**Background**

Our customers are contract assemblers who build electronics in small and medium batches. They need an in-line SMT pick and place machine between the paste printer and the oven. It takes boards from the line, places parts from two feeder carts, and passes the boards on. We will build 300 a year. We have fabrication, machining, finishing and assembly departments, and long-standing suppliers of castings, mouldings, profiles, drives and electronics.

**Goals**

- Place 18,000 chips an hour, within 0.06 mm.
- Handle parts from 0402 metric to 20 mm square, 5 mm high and 4 g.
- Take boards 60 to 360 mm wide, up to 400 mm long and 0.8 to 2.4 mm thick.
- Run 4,000 hours a year, with wearing parts changed on site.
- Keep factory cost near 40,000 euros.

**Constraints**

- Line length is scarce: at most 1,350 mm along the line.
- Mass at most 2,500 kg, on an ordinary factory floor.
- Board top 920 mm above the floor; boards travel left to right; track ends to IPC-SMEMA-9851.
- Each existing feeder cart needs a bay 752 mm wide. It has 40 lanes at 17 mm pitch and presents parts 30 mm inboard of its stop face.
- Supply: three-phase 200 V, 4 kW; air at 0.5 MPa.
- Opening a cover or undocking a cart must stop all motion and cut drive power within 0.5 s (EN 60204-1).
- The operator's mouse shelf must bear 150 N from a leaning hand.

**Design reasoning**

**Two banks, one short machine**

Line length settles the layout. Two placing stations side by side would each need a 752 mm cart bay, over 1,500 mm in all. So I put the carts face to face, with the board between them and one gantry for each. The rear half is the front half turned about, which also lets the two halves share most of their pieces.

The outer lanes of a cart are 39 x 17 = 663 mm apart, so X gets 680 mm. Y gets 705 mm, from the pick line to past the far edge of the board. Both beams run on the same two rails. They meet on buffers with their centres 300 mm apart, which keeps the working nozzles at least 250 mm apart. The heads therefore take turns: one picks while the other places.

**Twelve parts a trip**

A head with one nozzle spends its time travelling. Twelve nozzles in a row would each want a lift, and a wide head costs reach. I choose a turret of twelve spindles on a cone of 45 degrees, with its axis leaning 45 degrees. The lowest spindle then stands vertical to pick and place, and the opposite one lies level, facing a mirror and camera. One lift motor serves all twelve. Tips lie 106 mm from the apex, on a circle of 75 mm radius, so neighbours are 2 x 75 x sin 15° = 38.8 mm apart. A 20 mm square part has a diagonal of 28.3 mm.

The tip travels from 14 mm above the board to 1 mm below its top, so a 5 mm part clears another by 4 mm. The large cup has a 7.4 mm bore: 43 mm² at 0.08 MPa gives 3.4 N. The turret's step throws 4 g sideways with 0.004 x 1,310 x 0.075 = 0.4 N, which a friction of 0.12 holds; rubber has more.

A 30 degree step in 40 ms needs 4 x 0.524 / 0.04² = 1,310 rad/s². With an estimated 0.0027 kg m² that is 3.5 N m. A 200 W servo through a 4 to 1 belt gives 2.56 N m rated and 7.6 at peak.

One 50 W servo turns a 72-tooth bevel sun, which drives an 18-tooth pinion on every spindle. Plain gears would have 0.1 mm of backlash on a 7.2 mm radius, or 0.8 degrees. That moves the corner of a 20 mm part by 0.2 mm, so the sun is split and sprung as a scissor gear.

At 18,000 an hour each spindle makes about 6 million strokes a year. Each is therefore a cartridge with its own bearings, pinion and ball spline. It pulls out from outside after one set screw is undone.

**Moving the heads**

Linear motors with scales would be quicker and would measure the position directly, but two gantries of them do not fit the cost aim. Toothed belts of this length stretch too much for 0.06 mm. I use ball screws of 40 mm lead, which give 2 m/s at 3,000 rpm: 25 mm diameter with 750 W for Y, 20 mm with 400 W for X.

Y gives about 340 N rated and 1,010 N at peak. The effective moving mass, with screw and rotor, is an estimated 55 kg, so the limit is 18 m/s². I plan on 10 m/s², or 550 N. The two long moves ask for it during 0.8 s of a 4.1 s cycle, 240 N as a root mean square. The short moves between parts add to that, so the motor's heating is to be tested. X gives 180 N rated and 540 N at peak for about 15 kg.

The beam is an extruded 6063 box, 120 x 140 mm on a 160 mm sole. Its two 10 mm walls alone give 2 x 10 x 140 x 55² = 8.5 million mm⁴. A 13 kg head at 18 m/s² bends it 7 µm over the 944 mm between rails.

Each beam is driven at one end only. With the head at the far end, the masses twist it with about 18 x (32 x 0.55 + 13 x 0.89) = 530 N m. Guide blocks 140 mm apart on both rails take this as 1.9 kN each. Size 25 blocks, rated above 20 kN, carry that, but the beam needs a moment to settle. How long is to be measured with the head at the far end. If it doesn't fit into a placement's 0.16 s together with the move and the stroke, the acceleration must come down, or each beam needs a second screw and servo, which the cost aim speaks against.

**What holds it still**

The base is welded from plate: a 59 mm deck on 20 mm walls. At 300 a year a single casting of this size would be a costly pattern and a heavy lift; plate needs only cutting and a fixture. The deck is milled after welding. The side frames are different. They want ribs, pockets and thick flanges, and 600 a year pay for a pattern, so they are sand-cast iron with drafted pockets, milled only on sole, top and rail seat.

Carriages, motor brackets and most of the head's plates are milled 6061. Covers are 2 mm DC01, laser-cut and folded, which needs no tools of its own. The 7,200 pinions a year justify metal injection moulding, and the sun halves follow them.

**Board transport**

With boards up to 360 mm long, three belt stages let one wait, one be worked on and one leave. A longer board must run on into the next machine before the stopper can rise for its follower. The front rail is fixed. The rear one moves on two guide rods, driven by two 12 x 5 ball screws that a belt links so that it stays parallel. Air cylinders on each rail press the board up against a lip. The top of the board is thus always at 920 mm, whatever its thickness, and a table with magnetic pins rises under it as far as the thickness asks.

**Power, cables, stopping**

Motors, guides, screws, bearings, valves, cameras and amplifiers are bought. Amplifiers stand on a plate in the rear of the base. Looms rise through the deck's corners and reach each beam and head by drag chains of 75 mm radius, with the vacuum and air hoses in them.

Emergency stops and the switches of hoods, hatches and carts share one safety relay. It makes the amplifiers brake and dumps the air at once, and drops both contactors after 0.3 s. Air dumped only with the contactors would leave the springs of the clamps and the stopper 0.2 s of the 0.5 s allowed. The three cabinet hatches come off without a tool, so each has an inductive switch 5 mm behind it, on a bracket welded into the cabinet. The dump also takes the air that opens the carts' hook clamps. As a cart leaves, its hooks fall shut, perhaps before its pins are clear, and they then bar its way back. Before release the hooks need a valve of their own, fed from ahead of the dump valve, that keeps its place in a stop; the model doesn't have this yet. Every gantry and carriage also ends on urethane buffers.

**Assembly and service**

The base is welded, milled and set on its feet. Each side frame goes onto one dowel and is swung until the rails are parallel; then it is bolted, and the second dowel hole is reamed through deck and frame together. Table, electrics, conveyor and docks follow, then the beams with heads built on the bench, screws and motors, and covers last. Nozzles push on by hand. The spin belt is the awkward one: the head must go to the bench and its shaft be drawn.

**Check against the brief**

- Rate: to be tested. Twelve placements at 0.16 s, twelve picks at 0.11 s and 0.9 s of travel make 4.1 s. Two heads then place 24 parts, about 21,000 an hour, before board changes.
- Accuracy: to be tested. The encoders sit on the motors, so a 0.7 m screw that warms by 5 K grows 40 µm. The head's camera must correct this on board marks.
- Parts: size, height and mass met by the figures above; picking 0402 chips is to be tested.
- Boards: met, 50 to 410 mm wide, 460 mm long and 0.5 to 3 mm thick.
- Running hours: life to be tested. Spindles and nozzles change at the machine; the spin belt needs the head on a bench, which an electronics assembler has on site. Changing the belt there with hand tools is to be tried.
- Cost: not costed. Ball screws, single-ended drives, a welded base and folded covers serve it, but the bought parts must be priced and the made ones timed to show 40,000 euros.
- Length along the line: met, about 1,230 mm over screw heads and the mouse lead.
- Mass: met, under 2,200 kg. Each of four 120 mm feet bears 5.4 kN, or 0.5 MPa; plain concrete takes 20.
- Board height, track ends and cart bay: met, 920 mm, 30 degree lead-ins and 752 mm. The pick line, 30 mm inside the stop face, lies 5 mm within Y's travel. Boards run left to right, up to the stopper.
- Supply: to be tested. Servos, pump and 24 V supplies add up to 4.3 kW if all run at their rating together; the alternating heads should keep it under 4 kW. Losses come on top, so the input over a full cycle must be worked out, and the accelerations lowered if it is too high. Air is met at 0.5 MPa.
- Stopping: met for the servo axes by calculation; Y needs 2 / 18 = 0.11 s from full speed, and drive power is off at 0.3 s. The steppers lose their 24 V supply only then, and its capacitors may carry them on. If they run past 0.5 s, the relay's instant contacts must disable their drivers too. Hoods, hatches and carts all have switches. The clamps and the stopper still spring back as the air is dumped. To be home within 0.5 s they need a mean of 5 / 0.5 = 10 mm/s and 10 / 0.5 = 20 mm/s, but their hoses must empty first; that is to be timed. Missed to the letter: the enclosed pump and fans run on. Whether they may is a question for the buyer. If not, a supply from behind the contactors and a run-down within 0.5 s have to be worked out; the model doesn't have these.
- Mouse shelf: not yet met. 150 N on its front edge, 170 mm out, is 25.5 N m; on the 132 x 3 mm bend that is 129 MPa in S235, which holds. The 2 mm cover that it hangs on could see up to 25,500 / (146 x 2² / 6) = 262 MPa at the edge of the 5 mm plate behind it, and DC01 may yield at 140. That plate must be widened to both cheeks and welded to them.

design.py (build123d, millimetres) builds the pieces and their assembly, and ends with product, the parts list, where each made piece names the folder of its shop programs. Its other words: bodies: what moves as one, the first standing still; joins: how the copies of a body hold; joints: a tree, each at 0 in the pose drawn; stops: copies that meet at the end of a range; loops: pins that close a linkage; couples: gears, screws, belts and cables; followers: pushed along until they touch; springs: their two ends; cables: drawn only; order: each copy with the way it comes from, and how far; show: about six seconds of the product at work; beside: lies by the product; yearly: how many are made in a year; spec: the ratings, loads, sizes and flows of such a product; drives: what moves each axis; tools: tool points with their payload; tolerances: datums, sizes and fits that matter, by piece. Part 1 of 6:

FILE: design.py
"""SMT pick and place machine: two gantries, each with a leaning turret of twelve nozzles, over a three-stage conveyor."""

import math
from contextlib import contextmanager
from functools import cache
from typing import NamedTuple

from build123d import *


UP, DOWN, FRONT, BACK, LEFT, RIGHT = (0, 0, 1), (0, 0, -1), (0, -1, 0), (0, 1, 0), (-1, 0, 0), (1, 0, 0)
HERE = Location()
SIDES = {"front": HERE, "rear": Rot(0, 0, 180)}  # the rear half is the front half turned about
BOTH = tuple(SIDES.values())
PITCH = {2.5: 0.45, 3: 0.5, 4: 0.7, 5: 0.8, 6: 1, 8: 1.25, 10: 1.5, 12: 1.75}  # ISO 261 coarse
CLEAR = {2.5: 2.9, 3: 3.4, 4: 4.5, 5: 5.5, 6: 6.6, 8: 9, 10: 11, 12: 13.5}  # ISO 273 medium
HEAD = {2.5: 4.5, 3: 5.5, 4: 7, 5: 8.5, 6: 10, 8: 13, 10: 16, 12: 18}  # ISO 4762
SINK = {3: 6.5, 4: 8, 5: 10, 6: 11, 8: 15, 10: 18}  # counterbores
PRESS = 0.02  # P7: a through hole that keeps its dowel is reamed so much smaller
CLINCH = {4: (5.4, 7.9), 5: (6.4, 8.7)}  # shank and body of self-clinching nuts


def seat(at, way=UP):
    """A place on a face, with z out of the face."""
    return Plane(origin=at, x_dir=BACK if abs(way[0]) > 0.9 else RIGHT, z_dir=way).location


def square(a, b=None, at=(0, 0)):
    """The four corners of a hole pattern."""
    return [(at[0] + i * a / 2, at[1] + j * (a if b is None else b) / 2) for i in (-1, 1) for j in (-1, 1)]


def row(pitch, count):
    return [pitch * (k - (count - 1) / 2) for k in range(count)]


def ring(d, angles):
    return [(d / 2 * math.cos(math.radians(a)), d / 2 * math.sin(math.radians(a))) for a in angles]


def pulley_radius(teeth, pitch=2):
    return pitch * (teeth / (2 * math.pi) - 0.127)


class Screws(NamedTuple):
    """Like screws that hold one piece: their seats give the holes in both pieces and the places of the screws."""

    kind: str
    d: float
    length: float
    grip: float
    seats: list

    def at(self, *frames):
        return self._replace(seats=[frame * place for frame in frames for place in self.seats])

    def inside(self, frame):
        return self.at(frame.inverse())


def screws(d, length, grip, way, points, kind="Cap"):
    return Screws(kind, d, length, grip, [seat(point, way) for point in points])


# ---------------------------------------------------------------- Sizes: base
HALF_WIDTH, SKIN, BEND_R = 610, 2, 2
EDGE_BREAK = 0.3  # on the cut edges that hands meet; sheets are brushed to it before they are bent and coated
FRAME_X = HALF_WIDTH - SKIN
BASE_Z, FLOOR_Z, FLOOR_T, WALL_T = 162, 216, 10, 20
DECK_Z, DECK_T = 755, 59
UNDER_DECK = DECK_Z - DECK_T
SOLE_Z, SOLE_X = DECK_Z - 1, 457  # the side frames' seats, milled after welding
INNER_X = FRAME_X - WALL_T
BAY_X, BAY_Y, WING_Y, APRON_Z = 376, 505, 770, 620
SILL_Y, SILL, SILL_WALL = 685, 60, 8
FOOT_X, FOOT_Y, FOOT_PLATE, FOOT_PLATE_T, FOOT_D = 548, 575, 80, 25, 24
RISER_X, RISER_Y, RISER_D = 530, 722, 60  # cable ways through the wings
WALL_WAY, WALL_WAY_D = (480, 300), 80  # cable way through the front wall
DROP_X, DROP_Y, DROP_D = 230, (-330, 90, 400), 75  # cable ways to the conveyor

# ---------------------------------------------------------------- Sizes: side frames and portals
SIDE_X, SIDE_TOP, SIDE_FOOT_Y, SIDE_TOP_Y, SIDE_WEB, SIDE_RIB = 459, 1140, 660, 720, 22, 24
SIDE_KNEE, SIDE_FLANGE, SIDE_END, SIDE_RIB_Y, PASS_Y, PASS_Z = (930, 1060), 40, 36, 452, 280, (820, 990)
POST, POST_WALL, PORTAL_Y, PORTAL_W, PORTAL_H, PORTAL_FOOT_T = 40, 5, 670, 60, 40, 8
ROOF_Z, RIB, RIB_Y = 1556, 25, row(440, 2)
PORTAL_Z = ROOF_Z - SKIN - PORTAL_H / 2

# ---------------------------------------------------------------- Sizes: gantry, about the middle of the beam
GUIDES = {  # rail width, height, screw, grip; block top, gap, width, length, hole pitches, thread, depth
    25: (23, 22, 6, 13, 40, 5.5, 48, 84, 35, 35, 6, 8),
    20: (20, 17.5, 5, 9, 30, 4.6, 44, 77.5, 36, 32, 5, 6),
    9: (9, 6.5, 3, 3, 10, 2, 20, 29, 10, 15, 3, 3),
}
RAIL_PITCH, Y_RAIL_X, Y_RAIL_L, Y_RAIL_HOLES, Y_BLOCK_Y = 60, 472, 1240, 21, 70
X_RAIL_Y, X_RAIL_L, X_RAIL_HOLES, X_BLOCK_X = 38, 860, 15, 50
SADDLE_W, SADDLE_L, SADDLE_T = 52, 224, 20
RAIL_SEAT = 2  # each rail lies against the shoulder of a milled seat
Y_RAIL_Z, Y_SEAT_L = SIDE_TOP - RAIL_SEAT, Y_RAIL_L + 12
SADDLE_Z = Y_RAIL_Z + GUIDES[25][4]
BEAM_Z, BEAM_H, BEAM_W, BEAM_FLANGE, BEAM_SOLE, BEAM_WALL, BEAM_LID, BEAM_RIB = SADDLE_Z + SADDLE_T, 140, 120, 160, 14, 10, 8, 7
BEAM_X, BEAM_TOP, X_RAIL_Z = Y_RAIL_X + SADDLE_W / 2, BEAM_Z + BEAM_H, BEAM_Z + RAIL_SEAT
X_SEAT_Y = (X_RAIL_Y - GUIDES[20][0] / 2, X_RAIL_Y + GUIDES[20][0] / 2 + 1)
BEAM_MID = (BEAM_Z + BEAM_SOLE + BEAM_TOP - BEAM_LID) / 2
Y_ENDS, Y_PARK, X_ENDS, X_PARK = (-505, 200), -500, (-340, 340), -150
GANTRY_BUFFER = (30, 38)  # the gantries meet on these 300 apart, 16 before anything else does, and each carriage meets one at either end
PORTAL_BUFFER = (50, 30)  # two of these end a gantry's outward travel, one in line with each rail
SADDLE_NOSE = PORTAL_Y - POST / 2 - PORTAL_BUFFER[1] + Y_ENDS[0]  # stands proud of the block's end cap
LEAD, AXIS_H, Y_SCREW_X = 40, 46, -550
NUT_L, NUT_FLANGE, NUT_PLATE, RETAINER, RETAINER_T, OVERRUN = 60, 12, 20, 50, 5, 12
RUN_OUT = RETAINER_T + OVERRUN  # the nut runs on freely while the buffers give
RETAINER_GAP = 0.7  # each pair of 7002 stands proud of its housing, so that the retainer clamps the outer rings
BRACKET_L, CHAMBER_D, SUPPORT_T = 85, 42, 44
NUT_FOOT, NUT_FOOT_H = 2 * (Y_RAIL_X - SADDLE_W / 2 - GANTRY_BUFFER[1] - X_ENDS[1]), 34  # its ends strike the buffers
JOURNAL, BEARING_D, BEARING_W, SHOULDER_D = 15, 32, 9, 27  # 7002 and 6002
SERVOS = {  # flange, length, pilot, bolt circle, screw, flange thickness, shaft, shaft length
    750: (80, 125, 70, 90, 6, 8, 19, 35),
    400: (60, 100, 50, 70, 5, 6, 14, 30),
    200: (60, 77, 50, 70, 4, 6, 11, 30),
    50: (40, 57, 30, 46, 4, 5, 8, 25),
}


class Feed(NamedTuple):
    """A ball screw drive. overrun: the free thread beyond the far end of its stroke."""

    d: float
    stroke: float
    nut_d: float
    nut_circle: float
    watts: int
    width: float
    bolts: float
    coupling: tuple
    overrun: float

    @property
    def thread(self):
        return RUN_OUT + NUT_L + self.stroke + self.overrun + RETAINER_T


Y_FEED = Feed(25, Y_ENDS[1] - Y_ENDS[0], 42, 54, 750, 84, 66, (38, 40), 43)
X_FEED = Feed(20, X_ENDS[1] - X_ENDS[0], 36, 47, 400, 72, 57, (34, 40), 18)
Y_NUT_Y = BEAM_W / 2 + NUT_PLATE
# A feed's frame has z along the screw from the fixed bearing, and y up from the face that it is bolted to.
Y_FEED_AT = Plane((Y_SCREW_X, Y_ENDS[0] + Y_NUT_Y + NUT_FLANGE - NUT_L - RUN_OUT, SIDE_TOP + AXIS_H), LEFT, BACK).location
X_FEED_AT = Plane((X_ENDS[1] - NUT_PLATE / 2 - NUT_FLANGE + NUT_L + RUN_OUT, BEAM_W / 2 + AXIS_H, BEAM_MID), UP, LEFT).location
Y_NUT_AT = Plane((Y_SCREW_X, Y_NUT_Y, SIDE_TOP + AXIS_H), LEFT, BACK).location
CHAIN_W, CHAIN_H, CHAIN_R, CHAIN_END_L, CHAIN_FLOOR = 50, 26, 75, 40, 3  # drag chains; no cable or hose in them is over 8 across
SHELF_Z, SHELF_Y, SHELF_W, LOOP_H = 1340, (-470, 290), 100, 2 * CHAIN_R
LOOM_D, Y_LOOM_X, TROUGH_X, TROUGH_W, TROUGH_H = 20, -545, (-25, 420), CHAIN_W + 10, 20
ARM_POST, ARM_POST_WALL, ARM_POST_Y, ARM_FOOT_T, ARM_TOP_T = 30, 2, -132, 6, 3

# ---------------------------------------------------------------- Sizes: head, about the apex of the nozzle cone
BOARD_Z, TIP, LIFT_STROKE, ROLLER_GAP = 920, 106, 15.5, 0.5
OVERTRAVEL, CUSHION = 1, 1.5  # a tip reaches 1 under the board's top, and travels 14 over it: a 6 mm part clears another
APEX_Z, NOZZLE_Y = BOARD_Z - OVERTRAVEL + TIP + LIFT_STROKE - ROLLER_GAP, 25
CARRIAGE_T, CARRIAGE_Y = 15, (-156, 110)
HEAD_TOP = X_RAIL_Z - GUIDES[20][4] - CARRIAGE_T - APEX_Z
HEAD_X, CHEEK_T = 82, 10
TILT, NOZZLES = 45, 12
AXIS = Rot(180 - TILT, 0, 0)  # z runs down the main shaft toward the turret
STATIONS = [Rot(0, 0, 360 / NOZZLES * k) * Rot(TILT, 0, 0) for k in range(NOZZLES)]  # z runs down each spindle
MODULE, SUN_TEETH, PINION_TEETH, BACKLASH = 0.8, 72, 18, 0.1
PINION_CONE = math.atan2(math.sin(math.radians(TILT)), SUN_TEETH / PINION_TEETH + math.cos(math.radians(TILT)))
SUN_CONE = math.radians(TILT) - PINION_CONE
SUN_Z, SUN_BORE, SPIN_D, PINION_Z, PINION_D, PINION_BORE = (33, 38), 30, 28, (42, 46.7), 14.8, 8.5
# The sun is a scissor gear: three springs turn its two halves apart, so that each pinion is held by both flanks.
SUN_SPLIT, SUN_SPRING_D, SUN_SPRING_WIRE, SUN_SPRING_COILS, SUN_SPRING_L, SUN_SPRING_FREE = 35.7, 2.5, 0.4, 8, 8, 9.2
SUN_SPRINGS = [Rot(0, 0, turn) * Pos(20, 0, SUN_SPLIT) for turn in (60, 180, 300)]
SCISSOR, SCISSOR_BORE = math.degrees(BACKLASH / (MODULE * SUN_TEETH)), 32
SCISSOR_PLAY = 0.2  # the mesh's thrust lays the loose half against the fixed one, clear of the sleeve's shoulder
BLOCK_Z, BLOCK_Y, WING_T, RECESS_X, RECESS_Y, TONGUE_X, TONGUE_Y = (-56, -20), (-26, 54), 6, 34, 24, 36, (33, 102)
BELT_CENTRES, INDEX_CENTRES, BELT_TAKE_UP = 58.6, 69, (-3, 1)  # the motors slide in to take their belts, and out to tension them
SPACER, OUTER_SPACER = (JOURNAL + 0.1, 17.6), (SHOULDER_D, BEARING_D - 0.1)
SHAFT_TOP, SHAFT_FLANGE_Z, SHAFT_FLANGE_D, SHAFT_BORE, SPIN_TOP = -87, (39.5, 47.5), 34, 6.8, -18
TURRET_S, TURRET_RIM, TURRET_FACE, PLENUM_Z, PLENUM_D, WELL_Z, COVER_D, VALVE_CIRCLE = (49.5, 80), 10, 65, 63, 86, 53.5, 94, 76
CORD, GLAND, SHAFT_SEAL, SHAFT_SEAL_Z, COVER_SEAL, VALVE_NECK = 1.5, (2, 1.15), 31, 44, 88, 7  # O-rings: cord, groove, bores
CARTRIDGE_D, SLEEVE_D, SLEEVE_LAND, SLEEVE_END, SLEEVE_BEARING_W, SLEEVE_FLANGE = 15, 10, 11.4, 87, 4, 0.8  # 6700 and F6700
PORT_RING_Z, PORT_Z, LOCK_Z, LOCK_BOSS = (54, TURRET_S[1] + SLEEVE_FLANGE - SLEEVE_BEARING_W), 61, 68, 12
CARTRIDGE_SEAT = CARTRIDGE_D - 0.005  # K7: the outer rings are a light press fit, as are the inner ones on the sleeve, so that neither has play
PINION_HUB_Z = PORT_RING_Z[0] - SLEEVE_BEARING_W
SLINGER_D, SLINGER_Z = 14, [PORT_RING_Z[1] + SLEEVE_BEARING_W + rise for rise in (0.3, 1.3)]  # shields the outer bearing, and takes the puller
SPINDLE_D, SPINDLE_TOP, SPLINE_NUT, CHAMBER_Z, NOZZLE_Z, SPIGOT_L, SPIGOT_FLAT = 4, 26, (8, 15), 55.5, (88, 100), 6, 1.5
SPRING_Z, SPRING_D, SPRING_WIRE, SPRING_COILS, SPRING_FREE = (28, 53), 6.3, 0.45, 14, 33  # 1.2 to 3.5 N, 215 to 630 MPa
NOZZLE_TIPS = {"Fine nozzle": (0.35, 0.15), "Nozzle": (0.7, 0.38), "Large nozzle": (8, 7.4)}  # outside and bore
NOZZLE_SET = ("Large nozzle", "Nozzle", "Fine nozzle", "Nozzle")  # round the turret, three times
SMALL_TEETH, LARGE_TEETH, WIDTH_TEETH, PULLEY_HUB, PULLEY_L, BELT_W, BELT_BACK = 20, 60, 40, 7, 19, 9, 0.8  # 2GT
INDEX_TEETH, INDEX_PITCH = (20, 80), 3  # 3GT
SHAFT_FLAT, SHAFT_FLAT_L = 5.5, 9
CLAMP_HUB_D, CLAMP_HUB_L = 32, 9  # of the turret's pulley
TURRET_MOTOR_AT = Pos(0, INDEX_CENTRES, BLOCK_Z[0] + WING_T) * Rot(0, 180, 0) * Rot(0, 0, 90)
SPIN_MOTOR_AT = Pos(BELT_CENTRES, 0, BLOCK_Z[1] - WING_T)
LIFT_Y, LIFT_T, LIFT_Z, LIFT_RAIL_Z, LIFT_RAIL_L, PUSHER_Z = 52, 8, (-72, -8), -41, 56, -36
RACK_T, RACK_X, RACK_Z, LIFT_TEETH, LIFT_PINION_Z = 8, 16, (-56, -18), 20, -45
RACK_Y = LIFT_Y - GUIDES[9][4]
ROLLER_Z = -SPINDLE_TOP + ROLLER_GAP + 3.5
LIFT_MOTOR_AT = seat((RACK_X + MODULE * LIFT_TEETH / 2, LIFT_Y + LIFT_T, LIFT_PINION_Z), FRONT)
CAMERA_Y, CAMERA_T, CAMERA = -150, 6, 29
PART_CAMERA_AT, FIDUCIAL_AT = Pos(0, CAMERA_Y + CAMERA / 2, 24), Pos(-62, LIFT_Y - CAMERA / 2, -84) * Rot(0, 0, 180)
BLOW_Z, BLOW_ARM_T = TURRET_FACE + 18, 3
BLOW_AT = AXIS * Pos(0, -VALVE_CIRCLE / 2, BLOW_Z) * Rot(180, 0, 0)  # in line with the working nozzle's valve
SERVO_PLUGS = {kind: [seat((x, CAMERA_Y - CAMERA_T, z + 76), FRONT) for z in row(24, 3)] for kind, x in (("power", 52), ("encoder", 72))}
X_NUT_AT = Plane((-NUT_PLATE / 2, BEAM_W / 2 + AXIS_H - NOZZLE_Y, BEAM_MID - APEX_Z), UP, LEFT).location
HEAD_BOARD, HEAD_BOARD_HOLES, STANDOFF_H = (80, 60), square(70, 50), 10
HEAD_BOARD_AT = seat((0, CAMERA_Y - CAMERA_T, 82), FRONT)
PLUG_H = {"supply": 12, "bus": 6.5, "output": 7.5, "input": 7.5}  # JST VH of 2 poles, PH of 4, XH of 2 and of 3: no lead fits another kind's socket
HEAD_PLUGS = {"supply": [(-25, -23)], "bus": [(24, 24)], "output": [(-33, y - 2) for y in row(8, 3)], "input": [(x - 6, 24) for x in row(12, 4)]}

# ---------------------------------------------------------------- Sizes: conveyor
BOARD, LEAST_WIDTH = (460, 410, 1.6), 50
RAIL_Y, RAIL_T, RAIL_X, RAIL_LOW, RAIL_WAIST, LIP_T = BOARD[1] / 2 + 1, 12, 606, 878, 889, 3
PULLEY_D, FLAT_BELT, BELT_Z = 26, (3, 0.8), 916.4
PULLEY_Z = BELT_Z - FLAT_BELT[1] - PULLEY_D / 2
STAGES = [(-260, -590), (-222, 222), (260, 590)]  # drive pulley and idler of each belt
CLAMP_X, CLAMP_Z, CLAMP_BODY, CLAMP_STROKE, BLADE_T, BLADE_Y = 178, (834, 868), 40, 5, 2, 202
ARM_Z, ARM_W, ARM_T, BLADE_H = CLAMP_Z[1] + 4, 24, 10, 25
CLAMP_WINDOW, CLAMP_PIN, CLAMP_BUSH = (ARM_Z - 3, ARM_Z + ARM_T + CLAMP_STROKE + 3), (6, 50), (8, 10)  # each arm is guided over and under its window
CLAMP_GUIDES = [(x, -RAIL_Y - RAIL_T / 2) for x in (-CLAMP_X, CLAMP_X)]
LEAD_IN, LEAD_IN_ANGLE, LEAD_IN_H = 3, 30, 7  # IPC-SMEMA-9851 track ends
LEAD_IN_X = RAIL_X - LEAD_IN / math.tan(math.radians(LEAD_IN_ANGLE))
STOPPER_AT, STOPPER_Y, STOPPER_H, STOPPER_PIN, STOPPER_STROKE = Pos(BOARD[0] / 2 + 3, 19 - RAIL_Y, 856), (-19, 7), 31, 58, 10
CLAMP_Y = RAIL_Y + RAIL_T + CLAMP_BODY / 2
STAND_X, STAND_T, STAND_TOP, END_STAND_Y = 340, 20, 912, 290
ROD_AT, ROD_D, WIDTH_SCREW_AT = (-42, 860), 16, (40, 850)
STAND_Y, STAND_SEAT, BEARING_LIP = RAIL_Y + RAIL_T + STAND_T / 2, 21.99, 1.5  # J7 seat and flange of an F608 bearing
WIDTH_MOTOR_Y, WIDTH_COUPLING = END_STAND_Y + 70, (22, 25)
TENSIONER_X, TENSIONER_Y, TENSIONER_TRAVEL, FOLLOWER_D = 280, END_STAND_Y + 31, 18, 16
TENSIONER_Z = WIDTH_SCREW_AT[1] - pulley_radius(WIDTH_TEETH) - BELT_BACK - FOLLOWER_D / 2
TABLE, TABLE_Z, TABLE_STROKE, TABLE_POSTS, BUSH_D, BUSH_L = (300, 370, 10), 836, 31.8, square(220, 280), 28, 37
TABLE_PINS, PIN_H = [(x, y) for x in row(80, 4) for y in row(110, 3)], 42
TABLE_RISE = BOARD_Z - BOARD[2] - TABLE_Z - TABLE[2] - PIN_H  # set by the board's thickness, from 0.5 to 3

# ---------------------------------------------------------------- Sizes: docks
GUIDE_X, GUIDE_W, GUIDE_NOSE, GUIDE_TOP, GUIDE_TAPER = 430, 40, 895, 848, (5, 100)
STOP_X, STOP_W, STOP_TOP, DOCK_DEPTH = 389, 38, 838, 55
MEMBER_X, MEMBER_Z, MEMBER_T, MEMBER_POSTS = 357, (782, 825), 3, row(228, 4)
FLOOR_GUIDE_X, WEAR_PLATE, WEAR_PLATE_X = 312, (56, 52, 6), (-305, 86, 305)

# ---------------------------------------------------------------- Sizes: covers
LEAN, CROWN_R, CHIN, WAIST_Y, WAIST_Z, SEAM = 3, 100, (-903, 1104), -842, 1066, 2
FACE = Plane((0, *CHIN), RIGHT, (0, -math.cos(math.radians(LEAN)), math.sin(math.radians(LEAN))))  # the leaning front
CROWN = (CHIN[0] + (ROOF_Z - CHIN[1]) * math.tan(math.radians(LEAN)), ROOF_Z, CROWN_R)
HOOD_X, HOOD_LOW, HOOD_CHEEK_T, HINGE_Y, HINGE_X, HINGE_R, HOOD_OPEN = 450, 12, 6, -702, (-250, 250), 4, 70
CORNER_X, CORNER_LOW, SIDE_PANEL_Y = HOOD_X + SEAM, 769, 598
CORNER_PATH = [(HINGE_Y, ROOF_Z), CROWN, (*CHIN, 14), (WAIST_Y, WAIST_Z, 6), (WAIST_Y, CORNER_LOW)]
HOOD_PATH = [(HINGE_Y - 1, ROOF_Z), CROWN, tuple(FACE.from_local_coords((0, HOOD_LOW, 0)))[1:]]
WINDOW_AT, WINDOW, WINDOW_R, PANE_T, PANE_LAP, STUD_BASE = (-187, 212), (458, 228), 18, 4, 18, 1
SCREEN_AT, SCREEN = (254, 210), (312, 236)
PANE_STUDS = [(WINDOW_AT[0] + x, WINDOW_AT[1] + y) for x in row(200, 3) for y in row(WINDOW[1] + PANE_LAP, 2)]
SCREEN_STUDS = square(280, 284, SCREEN_AT)
HANDLE_SECTION = [(0, 0), (13, 0, 2), (23, 16, 4), (23, 29, 8), (9, 63, 3), (0, 63)]  # out from the face, up from the chin
HANDLE_WALL, HANDLE_NOTCH_X, HANDLE_NOTCH = 4, 392, 11
STOP_BUTTON_AT, BUTTON_AT, KEY_AT = (535, 302), [(535 + x, 204 + y) for x in row(45, 2) for y in row(44, 3)], (535, 71)
CABINET_Y, CABINET_Z, LOWER_PANEL_Y = -840, (180, 765), 636
HATCH_X, LEFT_HATCH_Z, RIGHT_HATCH_Z, HATCH_GAP = (471, 602), (553, 757), (242, 575), 1
MOUSE_X, MOUSE_Y, MOUSE_Z, MOUSE_T, MOUSE_AT, BACKING_T = (458, 604), -1012, 1030, 3, (527, -935), 5
MAGNET = (20, 3)
KNOCK_OUT, SLIT = ((-602, -568), 196), 1.6  # in the left cabinet's lower corner; its slit is as wide as the laser needs
CORNER_BOARD_AT = seat((CORNER_X + SKIN, -838, 1290), RIGHT)  # the buttons' I/O board
MAINS_AT, AIR_INLET_AT, AIR_UNIT_AT, ISOLATOR_AT, CABINET_EARTH_AT = ((424, 260), (424, 330), (424, 500), (440, 660), (520, 660))  # on the supply cabinet
CAP_X, CAP_Y, CAP_TOP = (-610, -340), (-696, -300), 1575
BAR_X, BAR_Y, BAR_Z, BAR_W, BAR_H = (-405, 133), -620, 1594, 30, 17
BLACK_VALVES, BRASS_VALVES, ROOF_PLUG_X, TOWER_AT = (-268, -189, -110, -70, -28, 28, 75), (-229, -149), -90, (522, -600)
GROMMET_D, MOUSE_WAY = 16, (560, -862)
ROOF_WAY, FLOOR_WAY, HEAD_WAYS = (60, -560), (-280, -535), [(x, 72) for x in row(48, 2)]  # for cables
STRUT_X, STRUT_FOOT, STRUT_HEAD, PIVOT_L, HOOD_REST, HOOD_BUFFER_D = 433, (-645, 905), (-752, 1400), 30, (-670, 1250), 16

# ---------------------------------------------------------------- Sizes: electrical bay; x and height on the end wall
WALL = Plane((0, -BAY_Y, 0), RIGHT, FRONT).location
STRIP_X, STRIP_Z = 351, (634, 748)
IO_BOARD, IO_BOARD_HOLES, IO_BOARDS, MANIFOLDS = (80, 100), square(70, 90), ((-286, 694), (-198, 694)), ((150, 682), (285, 678))
IO_PLUGS = {"supply": [(-24, -41)], "bus": [(-16, 43), (-2, 43)], "output": [(-31, y + 4) for y in row(10, 6)], "input": [(31, bank + y) for bank in (20, -14) for y in row(8, 4)]}
POWER_X, POWER_Z, CONTROL_X, CONTROL_Z, CHASSIS_DEPTH = (-224, 120), (372, 594), (-224, 428), (220, 346), 260
UNIT_X, UNIT_Z, UNIT_H, UNIT_DEPTH, UPRIGHT_X = (124, 367), (350, 440, 530), 35, 190, (133, 358)
EAR, PUMP_OPENING, REAR_OPENING = 18, ((-560, -276), (238, 545)), (530, 612)
POWER_FUSES = [(x, 554) for x in (-141, -91, -41, 27)] + [(x, 486) for x in (-141, -80, -19)]
BRANCH_FUSES, MAINS_FUSES = POWER_FUSES[:4], POWER_FUSES[4:]
POWER_DEPTH, COVER_BACK, COVER_WAYS = 270, -244, [(x, 520) for x in (-120, 40)]  # the power chassis is a closed box
POWER_SMALL = [(x, z) for x in (-152, -120, -88) for z in (426, 396)] + [(34, 426), (34, 396)]
POWER_LARGE, POWER_INLET, POWER_GRIPS = [(-50, 420), (-2, 420)], (40, 482), ((-178, 474), (76, 474))
CONTROL_SMALL = [(-144, 324), (-114, 324)] + [(135 + 28 * k, 324) for k in (0, 1, 2, 3, 4, 6, 7, 8)] + [(x, 276) for x in (163, 191, 219, 247, 303, 331)]
CONTROL_LARGE, CONTROL_FUSES, CONTROL_SWITCHES = [(-140, 280), (-88, 280)], [(89, 272), (131, 272)], [(-4, 322), (77, 322), (107, 322), (275, 322)]
CONTROL_GRIPS, GRIP_SPAN = ((-180, 285), (394, 285)), 104
PUMP_AT, PUMP_STAND_Z = (-385, -380), 365
DRIVE_Y, DRIVE_X, DRIVE_TOP, DRIVE_T = 180, 520, 600, 4
GEAR = {  # width, height, depth of what hangs on the drive plate
    "Gantry amplifier": (70, 160, 180), "Head amplifier": (40, 160, 140), "Stepper driver": (90, 120, 100), "Mains filter": (70, 150, 90),
    "Main breaker": (76, 130, 80), "Contactor": (46, 80, 90), "Safety relay": (24, 100, 115), "Terminal rail": (60, 100, 60),
}
GEAR_AT = {
    "Gantry amplifier": [(x, 502) for x in (-440, -350, 350, 440)], "Head amplifier": [(x, 502) for x in row(70, 6)],
    "Stepper driver": [(200, 320), (320, 320)], "Mains filter": [(-270, 320)], "Main breaker": [(-370, 320)],
    "Contactor": [(-170, 320), (-100, 320)], "Safety relay": [(-30, 320)], "Terminal rail": [(430, 320)],
}
CART_PLUG_AT = Pos(-292, -536, 10) * Rot(0, 0, -35) * Rot(-90, 0, 0)
FANS, FAN, LUG_T = ((-120, 480), (120, 480)), 120, 0.8
FAN_PANEL_X, FAN_PANEL_Z, FAN_PANEL_LAP = 350, (234, 606), 22  # it comes out between the cabinets

# ---------------------------------------------------------------- Screws
# Those of the gantries, heads and conveyor are set with thread locker; the turret's four with thread sealant, as their holes reach the vacuum.
SIDE_FRAME_BOLTS = screws(12, 80, SOLE_Z - UNDER_DECK, DOWN, [(x, y, UNDER_DECK) for x in (-555, -490) for y in row(260, 4)])
FRAME_DOWEL, FRAME_DOWELS = (16, 40), [Pos(-522, y, SOLE_Z) for y in row(480, 2)]  # the frame swings on the first until the Y rails are parallel; the second is then reamed through deck and frame
PORTAL_BOLTS = screws(8, 25, PORTAL_FOOT_T, UP, [(0, y, PORTAL_FOOT_T) for y in row(64, 2)])
PORTAL_FEET = [Pos(x, -PORTAL_Y, SIDE_TOP) for x in (-Y_RAIL_X, Y_RAIL_X)]
Y_RAIL_AT = Pos(-Y_RAIL_X, 0, Y_RAIL_Z) * Rot(0, 0, 90)
X_RAILS_AT = [Pos(0, y, X_RAIL_Z) * Rot(180, 0, 0) for y in (-X_RAIL_Y, X_RAIL_Y)]
LIFT_RAIL_AT = Plane((0, LIFT_Y, LIFT_RAIL_Z), UP, FRONT).location
Y_RAIL_SCREWS = screws(6, 25, GUIDES[25][3], UP, [(x, 0, GUIDES[25][3]) for x in row(RAIL_PITCH, Y_RAIL_HOLES)])
X_RAIL_SCREWS = screws(5, 20, GUIDES[20][3], UP, [(x, 0, GUIDES[20][3]) for x in row(RAIL_PITCH, X_RAIL_HOLES)])
LIFT_RAIL_SCREWS = screws(3, 8, GUIDES[9][3], UP, [(x, 0, GUIDES[9][3]) for x in row(20, 3)])
SADDLES_AT = [Pos(x, 0, SADDLE_Z) for x in (-Y_RAIL_X, Y_RAIL_X)]
Y_BLOCK_SCREWS = screws(6, 16, 9, UP, [(x, y, 9) for at in (-Y_BLOCK_Y, Y_BLOCK_Y) for x, y in square(35, 35, (0, at))])
BEAM_BOLTS = screws(8, 30, BEAM_SOLE, UP, [(x, y, SADDLE_T + BEAM_SOLE) for x, y in square(28, (BEAM_W + BEAM_FLANGE) / 2)])
X_BLOCKS = square(2 * X_BLOCK_X, 2 * X_RAIL_Y, (0, -NOZZLE_Y))
X_BLOCK_SCREWS = screws(5, 12, 7, DOWN, [(x, y, HEAD_TOP + CARRIAGE_T - 7) for at in X_BLOCKS for x, y in square(36, 32, at)])
RETAINER_SCREWS = screws(4, 12, RETAINER_T, UP, [(x, y, RETAINER_T) for x, y in square(38)], "Button")
SUPPORT_BOLTS = screws(6, 30, 18, BACK, [(x, 18 - AXIS_H, z) for x, z in square(75, 28, (0, -SUPPORT_T / 2))])
Y_NUT_PLATE_SCREWS = screws(6, 30, NUT_PLATE, BACK, [(x, Y_NUT_Y, z) for x, z in square(40, 72, (-460, BEAM_MID))])
X_NUT_PLATE_SCREWS = screws(6, 30, CARRIAGE_T, DOWN, [(x, y, HEAD_TOP) for x, y in square(44, 26, (0, X_NUT_AT.position.Y))])
SENSOR_SCREWS = screws(3, 16, 10, UP, [(x, 0, 10) for x in row(20, 2)])
LIMIT_LEAD, BLOCK_STEEL = 3, 25  # the limit sensors switch so far before the buffers: Y on the nut's plate and flange, X on the steel of a block
Y_LIMITS_AT = [Pos(Y_SCREW_X + 29, y, SIDE_TOP) * Rot(0, 0, 90) for y in (Y_ENDS[0] + BEAM_W / 2 + LIMIT_LEAD, Y_ENDS[1] + Y_NUT_Y + NUT_FLANGE - LIMIT_LEAD)]
X_LIMITS_AT = [Pos(x, -BEAM_FLANGE / 2 + 11, BEAM_Z) * Rot(180, 0, 0) for x in row(2 * (X_ENDS[1] + X_BLOCK_X + BLOCK_STEEL - LIMIT_LEAD), 2)]
GANTRY_SENSOR_AT, GANTRY_BUFFER_AT = seat((-300, BEAM_W / 2, BEAM_TOP - 22), BACK), seat((0, SADDLE_L / 2, SADDLE_T / 2), BACK)
X_BUFFERS_AT = [seat((s * SADDLE_W / 2, SADDLE_L / 2 - 11, SADDLE_T / 2), (s, 0, 0)) for s in (1, -1)]  # for the left saddle and for the right
PORTAL_BUFFER_Z = SADDLE_Z + SADDLE_T / 2 - SIDE_TOP
PORTAL_BUFFER_AT, PORTAL_BUFFER_SCREW = seat((0, POST / 2, PORTAL_BUFFER_Z), BACK), screws(8, 50, POST, FRONT, [(0, -POST / 2, PORTAL_BUFFER_Z)])
SHELF_SCREWS = screws(5, 12, SKIN, UP, [(-593, y, SIDE_TOP + SKIN) for y in (-440, -120, 200)], "Button")
Y_ARM_SCREWS = screws(5, 10, 3, UP, [(-470, y, BEAM_TOP + 3) for y in row(56, 2)], "Button")
X_ARM_SCREWS = screws(5, 16, ARM_FOOT_T, UP, [(x, y, HEAD_TOP + CARRIAGE_T + ARM_FOOT_T) for x, y in square(56, 22, (0, ARM_POST_Y))])
TROUGH_SCREW = screws(5, 10, SKIN, UP, [(TROUGH_X[1] - 12, 17, BEAM_TOP + SKIN)], "Button")
CARRIAGE_EARTH, BEAM_EARTH = Pos(-66, -136, HEAD_TOP + CARRIAGE_T) * Rot(0, 0, -90), Pos(-250, -43, BEAM_TOP) * Rot(0, 0, 180)

SHELF_END_AT, Y_ARM_END_AT = Pos(Y_LOOM_X, sum(Y_ENDS) / 2, SHELF_Z), Pos(Y_LOOM_X, 20, SHELF_Z + LOOP_H)
ARM_TOP = BEAM_TOP + SKIN + LOOP_H - APEX_Z
BEAM_END_AT, X_ARM_END_AT = Pos(0, 0, BEAM_TOP + SKIN) * Rot(0, 0, 90), Pos(0, -NOZZLE_Y, ARM_TOP) * Rot(0, 0, 90)


def chain_screws(through=0):
    """They hold a drag chain's end; through: the sheet that lies under it."""
    return screws(5, 10 + through, CHAIN_FLOOR + through, UP, [(x, 0, CHAIN_FLOOR) for x in row(34, 2)], "Button")


def bracket_bolts(feed):
    return screws(6, 50, 38, BACK, [(x, 38 - AXIS_H, z) for x, z in square(feed.bolts, 30, (0, -39))])


def servo_screws(watts, length):
    _, _, _, circle, d, flange, _, _ = SERVOS[watts]
    return screws(d, length, flange, DOWN, [(x, y, -flange) for x, y in ring(circle, (45, 135, 225, 315))])


def nut_screws(feed):
    return screws(5, 25, NUT_FLANGE, UP, [(x, y, NUT_FLANGE) for x, y in ring(feed.nut_circle, (30, 150, 210, 330))])


def support_at(feed):
    return Pos(0, 0, feed.thread) * Rot(0, 180, 0)


HEAD_SCREWS = screws(5, 25, CARRIAGE_T, UP, [(x, y, HEAD_TOP + CARRIAGE_T) for x in row(2 * HEAD_X + CHEEK_T, 2) for y in (-138, -116, 98)])
BLOCK_SCREWS = [screws(5, 20, CHEEK_T, (s, 0, 0), [(s * (HEAD_X + CHEEK_T), y, z) for y, z in ((31, -48), (31, -28), (47, -38))]) for s in (-1, 1)]
DOWEL_D, DOWEL_L, DOWEL_DEPTH = 6, 20, 12
BLOCK_DOWELS = [[seat((s * HEAD_X, 47, z), (s, 0, 0)) for z in (-50, -26)] for s in (-1, 1)]  # they set the turret's lean: a round dowel, then a diamond pin
DIAMOND_D, DIAMOND_LAND, DIAMOND_PLAY, DIAMOND_FLANK = 5, 1.2, 0.02, 30  # its head takes up 0.04 each way in the distance of the two holes
HEAD_DOWELS = [Pos(x, -10, HEAD_TOP) for x in row(2 * HEAD_X + CHEEK_T, 2)]
BEAM_DOWEL = Pos(0, -(BEAM_W + BEAM_FLANGE) / 4, SADDLE_T)
LOCK_SEATS = [station * seat((0, -LOCK_BOSS, LOCK_Z), FRONT) for station in STATIONS]
TOP_BEARING_Z = BLOCK_Z[0] - RETAINER_GAP
HEAD_RETAINER_AT = Pos(0, 0, TOP_BEARING_Z) * Rot(0, 180, 0)
PULLEY_PINCH = screws(4, 16, 8, FRONT, [(-10.5, -7.5, PULLEY_HUB / 2)])
TURRET_SCREWS = screws(4, 12, WELL_Z - SHAFT_FLANGE_Z[1], UP, [(x, y, WELL_Z) for x, y in ring(25, (45, 135, 225, 315))])
LIFT_PLATE_SCREWS = screws(4, 16, LIFT_T, BACK, [(x, LIFT_Y + LIFT_T, z) for x, z in square(2 * HEAD_X + CHEEK_T, 40, (0, -40))])
RACK_SCREWS = screws(3, 8, 5.5, FRONT, [(x, RACK_Y - 5.5, z) for x, z in square(15, 10, (0, PUSHER_Z))])
LIFT_SENSOR_AT = seat((-20, LIFT_Y, -56), FRONT) * Rot(0, 0, 90)  # sees the slide while a spindle is down
LIFT_STOPS = [seat((-7.5, LIFT_Y + LIFT_T, z), FRONT) for z in (PUSHER_Z + 16, PUSHER_Z - 16 - LIFT_STROKE)]
CAMERA_PLATE_SCREWS = screws(4, 16, CAMERA_T, FRONT, [(x, CAMERA_Y - CAMERA_T, z) for x, z in square(2 * HEAD_X + CHEEK_T, 64, (0, 52))])
CAMERA_HOLES = [(0, -CAMERA / 2, z) for z in (46, 68)]
CAMERA_SCREWS, FIDUCIAL_SCREWS = (screws(3, t + 4, t, FRONT, [(x, y - t, z) for x, y, z in CAMERA_HOLES]) for t in (CAMERA_T, LIFT_T))
MIRROR_SCREWS = screws(3, 12, CAMERA_T, FRONT, [(x, CAMERA_Y - CAMERA_T, -8) for x in row(16, 2)])
BLOW_ARM_SCREWS = screws(3, 8, BLOW_ARM_T, FRONT, [(0, CAMERA_Y - CAMERA_T - BLOW_ARM_T, z) for z in (-30, -44)])
EJECTOR_AT = seat((-52, CAMERA_Y - CAMERA_T, 24), FRONT)
EJECTOR_SCREWS = screws(3, 20, 15, UP, [(x, 0, 15) for x in row(30, 2)])


def board_screws(holes):
    return screws(3, 6, 1.6, UP, [(x, y, STANDOFF_H + 1.6) for x, y in holes])


STANDS_AT = [Pos(s * STAND_X, y, 0) * Rot(0, 0, 90 - 90 * s) for y in (-STAND_Y, END_STAND_Y) for s in (-1, 1)]
SLIDERS_AT = [Pos(s * STAND_X, STAND_Y, 0) * Rot(0, 0, 90 - 90 * s) for s in (-1, 1)]
STAND_BOLTS = screws(8, 30, 16, UP, [(x, 0, DECK_Z + 16) for x in row(156, 2)])
STAND_HOLES = [(x, 898) for x in row(44, 2)]
RAIL_SCREWS = screws(5, 30, STAND_T, FRONT, [(s * STAND_X + x, -STAND_Y - STAND_T / 2, z) for s in (-1, 1) for x, z in STAND_HOLES])
BELT_MOTORS_AT = [seat((x, -RAIL_Y - RAIL_T, PULLEY_Z), BACK) for x, _ in STAGES]
BELT_MOTOR_SCREWS = screws(3, 16, RAIL_T, UP, [(x, y, RAIL_T) for x, y in square(26)], "Countersunk")  # NEMA 14
BELT_GUIDES_AT = [seat(((a + b) / 2, -RAIL_Y, BELT_Z - FLAT_BELT[1] - 6), BACK) for a, b in STAGES]
BELT_GUIDE_SCREWS = screws(3, 10, 3, UP, [(x, 0, 3) for x in row(220, 2)], "Countersunk")
LIP_SCREWS = screws(3, 10, LIP_T, UP, [(x, -RAIL_Y - RAIL_T / 2, BOARD_Z + LIP_T) for x in row(40, 8) + [s * x for s in (-1, 1) for x in (200, 300, 460, 560)]], "Countersunk")
CLAMPS_AT = [Pos(x, -CLAMP_Y, CLAMP_Z[0]) for x in (-CLAMP_X, CLAMP_X)]
CLAMP_SCREWS = screws(4, 50, CLAMP_BODY, FRONT, [(x, -CLAMP_BODY / 2, 10) for x in row(31, 2)])
ARMS_AT = [Pos(x, 0, 0) for x in (-CLAMP_X, CLAMP_X)]
ARM_SCREWS = screws(5, 20, ARM_T, UP, [(0, -CLAMP_Y, ARM_Z + ARM_T)])
BLADE_SCREWS = screws(4, 8, BLADE_T, BACK, [(x, BLADE_T - BLADE_Y, ARM_Z + ARM_T / 2) for x in row(15, 2)], "Button")
SENSOR_PLATES_AT = [seat((x, -RAIL_Y - RAIL_T, 900), FRONT) for x in (-100, 100)]
SENSOR_PLATE_SCREWS = screws(4, 8, SKIN, UP, [(x, 0, SKIN) for x in row(76, 2)], "Button")
BOARD_SENSORS_AT = [seat((x, -RAIL_Y - RAIL_T, BOARD_Z - 7), FRONT) for x in (-430, 0, 430)]
WIDTH_NUT_HOLES = ring(32, (45, 135, 225, 315))
WIDTH_MOTOR_AT = seat((STAND_X + WIDTH_SCREW_AT[0], WIDTH_MOTOR_Y, WIDTH_SCREW_AT[1]), FRONT)
WIDTH_MOTOR_SCREWS = screws(4, 10, 5, DOWN, [(x, y, -5) for x, y in square(47.14)])  # NEMA 23
WIDTH_BRACKET_SCREWS = screws(6, 16, 5, UP, [(STAND_X + WIDTH_SCREW_AT[0] + x, WIDTH_MOTOR_Y + 30, DECK_Z + 5) for x in row(44, 2)])
TENSIONER_SCREWS = screws(6, 16, 5, UP, [(TENSIONER_X + x, TENSIONER_Y + 30, DECK_Z + 5) for x in row(20, 2)])
TABLE_CYLINDER_SCREWS = screws(5, 80, 70, UP, [(x, y, DECK_Z + 70) for x, y in square(47.14)])  # NEMA 23
STOPPER_SCREWS = screws(3, 35, STOPPER_Y[1] - STOPPER_Y[0], BACK, [(x, STOPPER_Y[1], STOPPER_H - 4) for x in row(14, 2)])
WIDTH_SENSOR_AT = seat((-4, -STAND_T / 2, 875), FRONT)  # on an end stand; it sees the slider at the greatest width
TABLE_SCREWS = screws(8, 20, TABLE[2], UP, [(x, y, TABLE_Z + TABLE[2]) for x, y in [(0, 0), *TABLE_POSTS]], "Countersunk")
FIXED_CAMERA_AT = Pos(-10, -356, DECK_Z)
FIXED_CAMERA_SCREWS = screws(5, 16, 6, UP, [(x, 0, 6) for x in row(78, 2)])
BIN, BINS_AT = 52, [side * Pos(STAND_X + 13, -y - STAND_T / 2 - MAGNET[1], 866) for side, y in zip(BOTH, (STAND_Y, END_STAND_Y))]
BIN_MAGNETS = [seat((x, 0, 14), BACK) for x in row(22, 2)]
GUIDES_AT = [Pos(x, 0, 0) for x in (-GUIDE_X, GUIDE_X)]
GUIDE_BOLTS = screws(10, 70, 52, UP, [(0, y, DECK_Z + 52) for y in (-730, -540)])
STOPS_AT = [Pos(x, 0, 0) for x in (-STOP_X, STOP_X)]
STOP_BOLTS = screws(10, 70, 52, UP, [(0, 40 - BAY_Y, DECK_Z + 52)])
CART_CLAMP_AT, CART_CLAMP_SCREWS = Pos(0, 14 - BAY_Y, STOP_TOP), screws(5, 16, 6, UP, [(x, -4, 6) for x in row(24, 2)])
MEMBER_POSTS_AT = [Pos(x, 0, 0) for x in MEMBER_POSTS]
MEMBER_POST_BOLTS = screws(8, 60, 45, UP, [(0, 38 - BAY_Y, DECK_Z + 45)])
MEMBER_SCREWS = screws(4, 10, MEMBER_T, FRONT, [(0, -BAY_Y, 800)], "Button")
WEAR_PLATES_AT = [seat((x, -SILL_Y, BASE_Z + SILL / 2 - 2), FRONT) for x in WEAR_PLATE_X]
WEAR_HOLES = [(0, y) for y in row(25, 2)]
SWITCH_POST_SCREWS = screws(4, 10, 3, UP, [(GUIDE_X + 9, y, GUIDE_TOP + 3) for y in (-788, -772)], "Button")
CART_SWITCH_AT = seat((GUIDE_X + 9, -806, 940), FRONT) * Rot(0, 0, 90)


def panel_screws(way, points, length=8):
    return screws(4, length, SKIN, way, points, "Button")


def on_cabinet(at, inside=False):
    return seat((at[0], CABINET_Y + SKIN * inside, at[1]), BACK if inside else FRONT)


def side_screws(s, points):
    return panel_screws((s, 0, 0), [(s * HALF_WIDTH, y, z) for y, z in points], 10)


CORNER_HOLES = [(-630, z) for z in (800, 960, 1100)]
CABINET_HOLES = [(-660, z) for z in (240, 450, 660)]
LOWER_PANEL_HOLES = [(y, z) for y in row(600, 3) for z in (240, 660)]
UPPER_PANEL_HOLES = [(y, z) for y in row(1000, 2) for z in (800, 1100)]
EAVE_HOLES = [(y, ROOF_Z - 18) for y in row(500, 3)]
ROOF_SCREWS = panel_screws(UP, [(x, -PORTAL_Y, ROOF_Z) for x in (-320, 0, 400, 580)])
HINGES_AT = [Pos(x, HINGE_Y, ROOF_Z + HINGE_R) for x in HINGE_X]
HINGE_FIXED_SCREWS = screws(5, 12, 5, UP, [(x, 18, 3 - HINGE_R) for x in row(40, 2)], "Button")
HINGE_HOOD_SCREWS = screws(4, 8, 3, UP, [(x, -18, 3 - HINGE_R) for x in row(40, 2)], "Button")
HANDLE_SCREWS = panel_screws(DOWN, [(x, 36, -SKIN) for x in row(270, 4)]).at(FACE.location)
HOOD_SWITCH_AT = seat((CORNER_X, 3 - PORTAL_Y, 1400), LEFT) * Rot(0, 0, 90)
HATCH_BRACKETS_AT = {s: on_cabinet((s * (HATCH_X[0] + 25), z), True) * Rot(0, 0, 90 - 90 * s) for s, z in ((-1, 681), (1, 460))}  # between the straps, where a hatch only moves outward
HATCH_SWITCH_AT = seat((0, 0, 15), DOWN) * Rot(0, 0, 90)  # on the bracket; its face is 5 behind the hatch
CORNER_BOARD_SCREWS = screws(3, 6, SKIN, DOWN, [(x, y, -SKIN) for x, y in IO_BOARD_HOLES], "Countersunk")
MOUSE_SHELF_SCREWS = screws(4, 10, MOUSE_T + SKIN, FRONT, [(x, WAIST_Y - MOUSE_T, MOUSE_Z + 19) for x in (481, 581)], "Button")
ISOLATOR_SCREWS = screws(4, 10, 4, UP, [(x, y, 4) for x, y in square(60)], "Button")
AIR_UNIT_STUDS = [(x, 40) for x in row(60, 2)]
CAP_POSTS = [(x, y) for x in (CAP_X[0] + 30, CAP_X[1] - 30) for y in (-600, CAP_Y[1] - 30)]
CAP_STUDS = screws(4, 6, 0, UP, [(x, y, ROOF_Z) for x, y in CAP_POSTS])
CAP_SCREWS = panel_screws(UP, [(x, y, CAP_TOP) for x, y in CAP_POSTS])
BAR_SCREWS = screws(4, 45, BAR_Z + SKIN - ROOF_Z, UP, [(x, BAR_Y, BAR_Z + SKIN) for x in BLACK_VALVES + BRASS_VALVES])
ROOF_NUTS = (CAP_STUDS, BAR_SCREWS, side_screws(1, EAVE_HOLES).at(*BOTH))
STRIP_SCREWS = panel_screws(UP, [(x, z, SKIN) for x in (9 - STRIP_X, STRIP_X - 9) for z in (STRIP_Z[0] + 9, STRIP_Z[1] - 9)], 10)
MANIFOLD_SCREWS = screws(4, 30, 18 + SKIN, UP, [(x, -26, 18) for x in row(92, 2)])
POWER_SCREWS = panel_screws(UP, [(x, z, SKIN) for x in (POWER_X[0] + 8, POWER_X[1] - 8) for z in (430, 540)], 10)
CONTROL_SCREWS = panel_screws(UP, [(x, z, SKIN) for x in (CONTROL_X[0] + 8, CONTROL_X[1] - 8) for z in (244, 320)], 10)
UNITS_AT = [Pos(0, z, SKIN) for z in UNIT_Z]
UNIT_SCREWS = screws(4, 12, 2 * SKIN, UP, [(x, UNIT_H / 2, SKIN) for x in UPRIGHT_X], "Button")
D_SUB_AT, D_SUB_SCREWS = Pos(sum(UNIT_X) / 2, UNIT_H / 2 + 2, SKIN), screws(3, 6, 1.6, UP, [(x, 0, 1.6) for x in row(47, 2)])
INLET_SCREWS = screws(3, 8, 3, UP, [(x, 0, 3) for x in row(46, 2)])
GRIP_SCREWS = panel_screws(DOWN, [(0, y, -SKIN) for y in row(GRIP_SPAN, 2)])
UPRIGHT_SCREWS = panel_screws(UP, [(x, z, SKIN) for x in UPRIGHT_X for z in (412, 582)], 10)
SUPPLIES_AT = [Pos(x, POWER_Z[0] + SKIN, -150) * Rot(-90, 0, 0) for x in (-120, 20)]

COMPUTER_AT = Pos(100, CONTROL_Z[0] + SKIN, -150) * Rot(-90, 0, 0)
SUPPLY, COMPUTER = (110, 150, 90), (420, 150, 85)
UNIT_BOARD_AT = Pos(sum(UNIT_X) / 2, SKIN, -110) * Rot(-90, 0, 0)
PUMP_SCREWS = screws(5, 12, 5, UP, [(PUMP_AT[0] + x, PUMP_AT[1] + y, PUMP_STAND_Z + 5) for x, y in square(116, 100)])
PUMP_STAND_SCREWS = screws(6, 12, 3, UP, [(PUMP_AT[0] + x, PUMP_AT[1] + y, FLOOR_Z + 3) for x, y in square(186, 110)])
DRIVE_PLATE_SCREWS = screws(6, 12, DRIVE_T, UP, [(x, DRIVE_Y - 30, FLOOR_Z + DRIVE_T) for x in row(320, 4)])
FRAME_EARTH, EARTH_SCREW = Pos(-556, 300, FLOOR_Z), screws(4, 10, LUG_T, UP, [(0, 0, LUG_T)], "Button")
DRIVE_FACE = Plane((0, DRIVE_Y, 0), LEFT, BACK).location
REAR_PANEL_SCREWS = panel_screws(UP, [(x, z, SKIN) for x in row(2 * REAR_OPENING[0] + 30, 2) for z in (320, 600)], 10)
FAN_SCREWS = screws(4, 30, 25, DOWN, [(x, y, -25) for x, y in square(105)])
FAN_PANEL_SCREWS = panel_screws(UP, [(x, z, 2 * SKIN) for x in row(2 * FAN_PANEL_X - FAN_PANEL_LAP, 2) for z in (280, 560)])
POWER_COVER_SCREWS = panel_screws(BACK, [(sum(POWER_X) / 2 + x, POWER_Z[0] + 2 * SKIN, COVER_BACK - 13) for x in row(240, 2)], 6)


def ear_screws(height):
    return screws(4, 8, 3, UP, [(0, y, 3) for y in row(height + 12, 2)])


# ---------------------------------------------------------------- Features
CUT, KEEP = Mode.SUBTRACT, Mode.INTERSECT
STANDING = (Align.CENTER, Align.CENTER, Align.MIN)


def span(width, middle=0):
    return middle - width / 2, middle + width / 2


def block(x, y, z, mode=Mode.ADD):
    """A box between two limits on each axis."""
    with Locations((min(x), min(y), min(z))):
        Box(abs(x[1] - x[0]), abs(y[1] - y[0]), abs(z[1] - z[0]), align=Align.MIN, mode=mode)


def post(d, z, places=(HERE,), mode=Mode.ADD):
    """A round boss or hole between two heights, at each place."""
    with Locations(*[(place if isinstance(place, Location) else Pos(*place)) * Pos(0, 0, min(z)) for place in places]):
        Cylinder(d / 2, abs(z[1] - z[0]), align=STANDING, mode=mode)


def course(corners, closed):
    """Lines and arcs through corners (u, v) or (u, v, radius)."""
    points, turns = [Vector(*corner[:2]) for corner in corners], []
    for k, (point, corner) in enumerate(zip(points, corners)):
        if len(corner) < 3:
            turns.append((point, None, point))
            continue
        before, after = (points[k - 1] - point).normalized(), (points[(k + 1) % len(points)] - point).normalized()
        half = math.radians(before.get_angle(after)) / 2
        reach, rise = corner[2] / math.tan(half), corner[2] / math.sin(half) - corner[2]
        turns.append((point + before * reach, point + (before + after).normalized() * rise, point + after * reach))
    edges = [Edge.make_three_point_arc(*turn) for turn in turns if turn[1] is not None]
    pairs = zip(turns, turns[1:] + turns[:closed])
    return edges + [Edge.make_line(a[2], b[0]) for a, b in pairs if (a[2] - b[0]).length > 1e-6]


def outline(corners):
    return Face(Wire(course(corners, True)))


def beside(path, gap):
    """The path moved to its left by gap, with its radii about the same centres."""
    points = [Vector(*corner[:2]) for corner in path]
    ways = [(b - a).normalized() for a, b in zip(points, points[1:])]
    moved = []
    for corner, point, a, b in zip(path, points, ways[:1] + ways, ways + ways[-1:]):
        left = Vector(-a.Y - b.Y, a.X + b.X) / (1 + a.dot(b))
        moved.append((*tuple(point + left * gap)[:2], *[radius - gap * math.copysign(1, a.cross(b).Z) for radius in corner[2:]]))
    return moved


def oblong(x, y, r=0):
    return [(u, v, r)[:3 if r else 2] for u, v in ((x[0], y[0]), (x[1], y[0]), (x[1], y[1]), (x[0], y[1]))]


def mirrored(half):
    """A whole outline from its right half."""
    return half + [(-corner[0], *corner[1:]) for corner in reversed(half)]


def prism(plane, corners, depth, mode=Mode.ADD):
    """An outline on a plane, extruded between two levels along the plane's normal."""
    extrude(plane.offset(min(depth)) * outline(corners), amount=abs(depth[1] - depth[0]), dir=plane.z_dir, mode=mode)


def along_x(corners, x, mode=Mode.ADD):
    prism(Plane.YZ, corners, x, mode)


def along_y(corners, y, mode=Mode.ADD):
    prism(Plane.XZ, corners, (-y[0], -y[1]), mode)


def along_z(corners, z, mode=Mode.ADD):
    prism(Plane.XY, corners, z, mode)


def folded(path, t):
    """The section of a sheet that lies to the left of the path."""
    return list(path) + beside(path, t)[::-1]


def flange(a, b, out, up, height=0, t=SKIN, r=BEND_R):
    """A square bend along the sheet's outer edge from a to b, with a leg as high as given."""
    plane = Plane(a, out, Vector(out).cross(Vector(up)))
    path = [(0, 0), (r + t, 0, r + t), (r + t, max(height, r + t))]
    prism(plane, folded(path, t), (0, (Vector(b) - Vector(a)).dot(plane.z_dir)))


def break_edges(part, t=SKIN):
    """Chamfers the rims of both faces of a sheet."""
    faces = [face for face in part.faces() if 2 * face.area > t * sum(edge.length for edge in face.edges())]
    edges = [edge for face in faces for edge in face.edges()]
    chamfer([edge for edge in edges if edges.count(edge) == 1 and edge.length > t / 2 + EDGE_BREAK and not edge.is_closed], EDGE_BREAK)


def turned(profile, mode=Mode.ADD, places=(HERE,)):
    """A profile of (radius, height) revolved about z."""
    body = Solid.revolve(Plane.XZ * outline(profile), 360, Axis.Z)
    with Locations(*places):
        add(body, mode=mode)


def collar(inner, outer, z, edge=0.3):
    """The profile of a ring with broken edges."""
    a, b = inner / 2, outer / 2
    return [(a + edge, z[0]), (b - edge, z[0]), (b, z[0] + edge), (b, z[1] - edge), (b - edge, z[1]), (a + edge, z[1]), (a, z[1] - edge), (a, z[0] + edge)]


def hexagon(across, z, mode=Mode.ADD):
    along_z(ring(across / math.cos(math.radians(30)), range(0, 360, 60)), z, mode)


def countersink(d):
    """The profile of an ISO 10642 head under z = 0."""
    return [(0, 0), (1.12 * d, 0), (0.5 * d, -0.62 * d), (0, -0.62 * d)]


def clearance(group, sunk=0):
    """The clearance holes of a group of screws; sunk: how far their counterbores rise above the seats."""
    post(CLEAR[group.d], (-group.grip, 0), group.seats, CUT)
    if sunk:
        post(SINK[group.d], (0, sunk), group.seats, CUT)
    if group.kind == "Countersunk":
        turned(countersink(group.d), CUT, group.seats)


def blind_thread(d, depth, places, pitches=3):
    """Tapped holes under z = 0, drilled so many pitches deeper."""
    core, floor = round(d - PITCH[d] + 0.01, 1) / 2, depth + pitches * PITCH[d]
    turned([(0, 0), (d / 2, 0), (d / 2, -depth), (core, -depth), (core, -floor), (0, -floor - core * math.tan(math.radians(31)))], CUT, places)


def dowel_hole(places, d=DOWEL_D, depth=DOWEL_DEPTH):
    """Blind reamed holes under z = 0."""
    turned([(0, 0), (d / 2, 0), (d / 2, -depth), (0, -depth - d / 2 * math.tan(math.radians(31)))], CUT, places)


def behind_sheet(group, t):
    """The places on the far face of the sheet that a group of screws goes into, with z out of that face."""
    return [place * Pos(0, 0, -group.grip - t) * Rot(180, 0, 0) for place in group.seats]


def nut_holes(group, t=SKIN, d=None):
    """Holes for self-clinching nuts, or of a given size."""
    post(d or CLINCH[group.d][0], (-t, 0), behind_sheet(group, t), CUT)


def tapped(group, through=0):
    """The threads of a group of screws: blind, or through a wall of the given thickness."""
    mouths = [place * Pos(0, 0, -group.grip) for place in group.seats]
    if through:
        post(group.d, (-through, 0), mouths, CUT)
    else:
        blind_thread(group.d, math.ceil(group.length - group.grip + 1.5 * PITCH[group.d]), mouths)
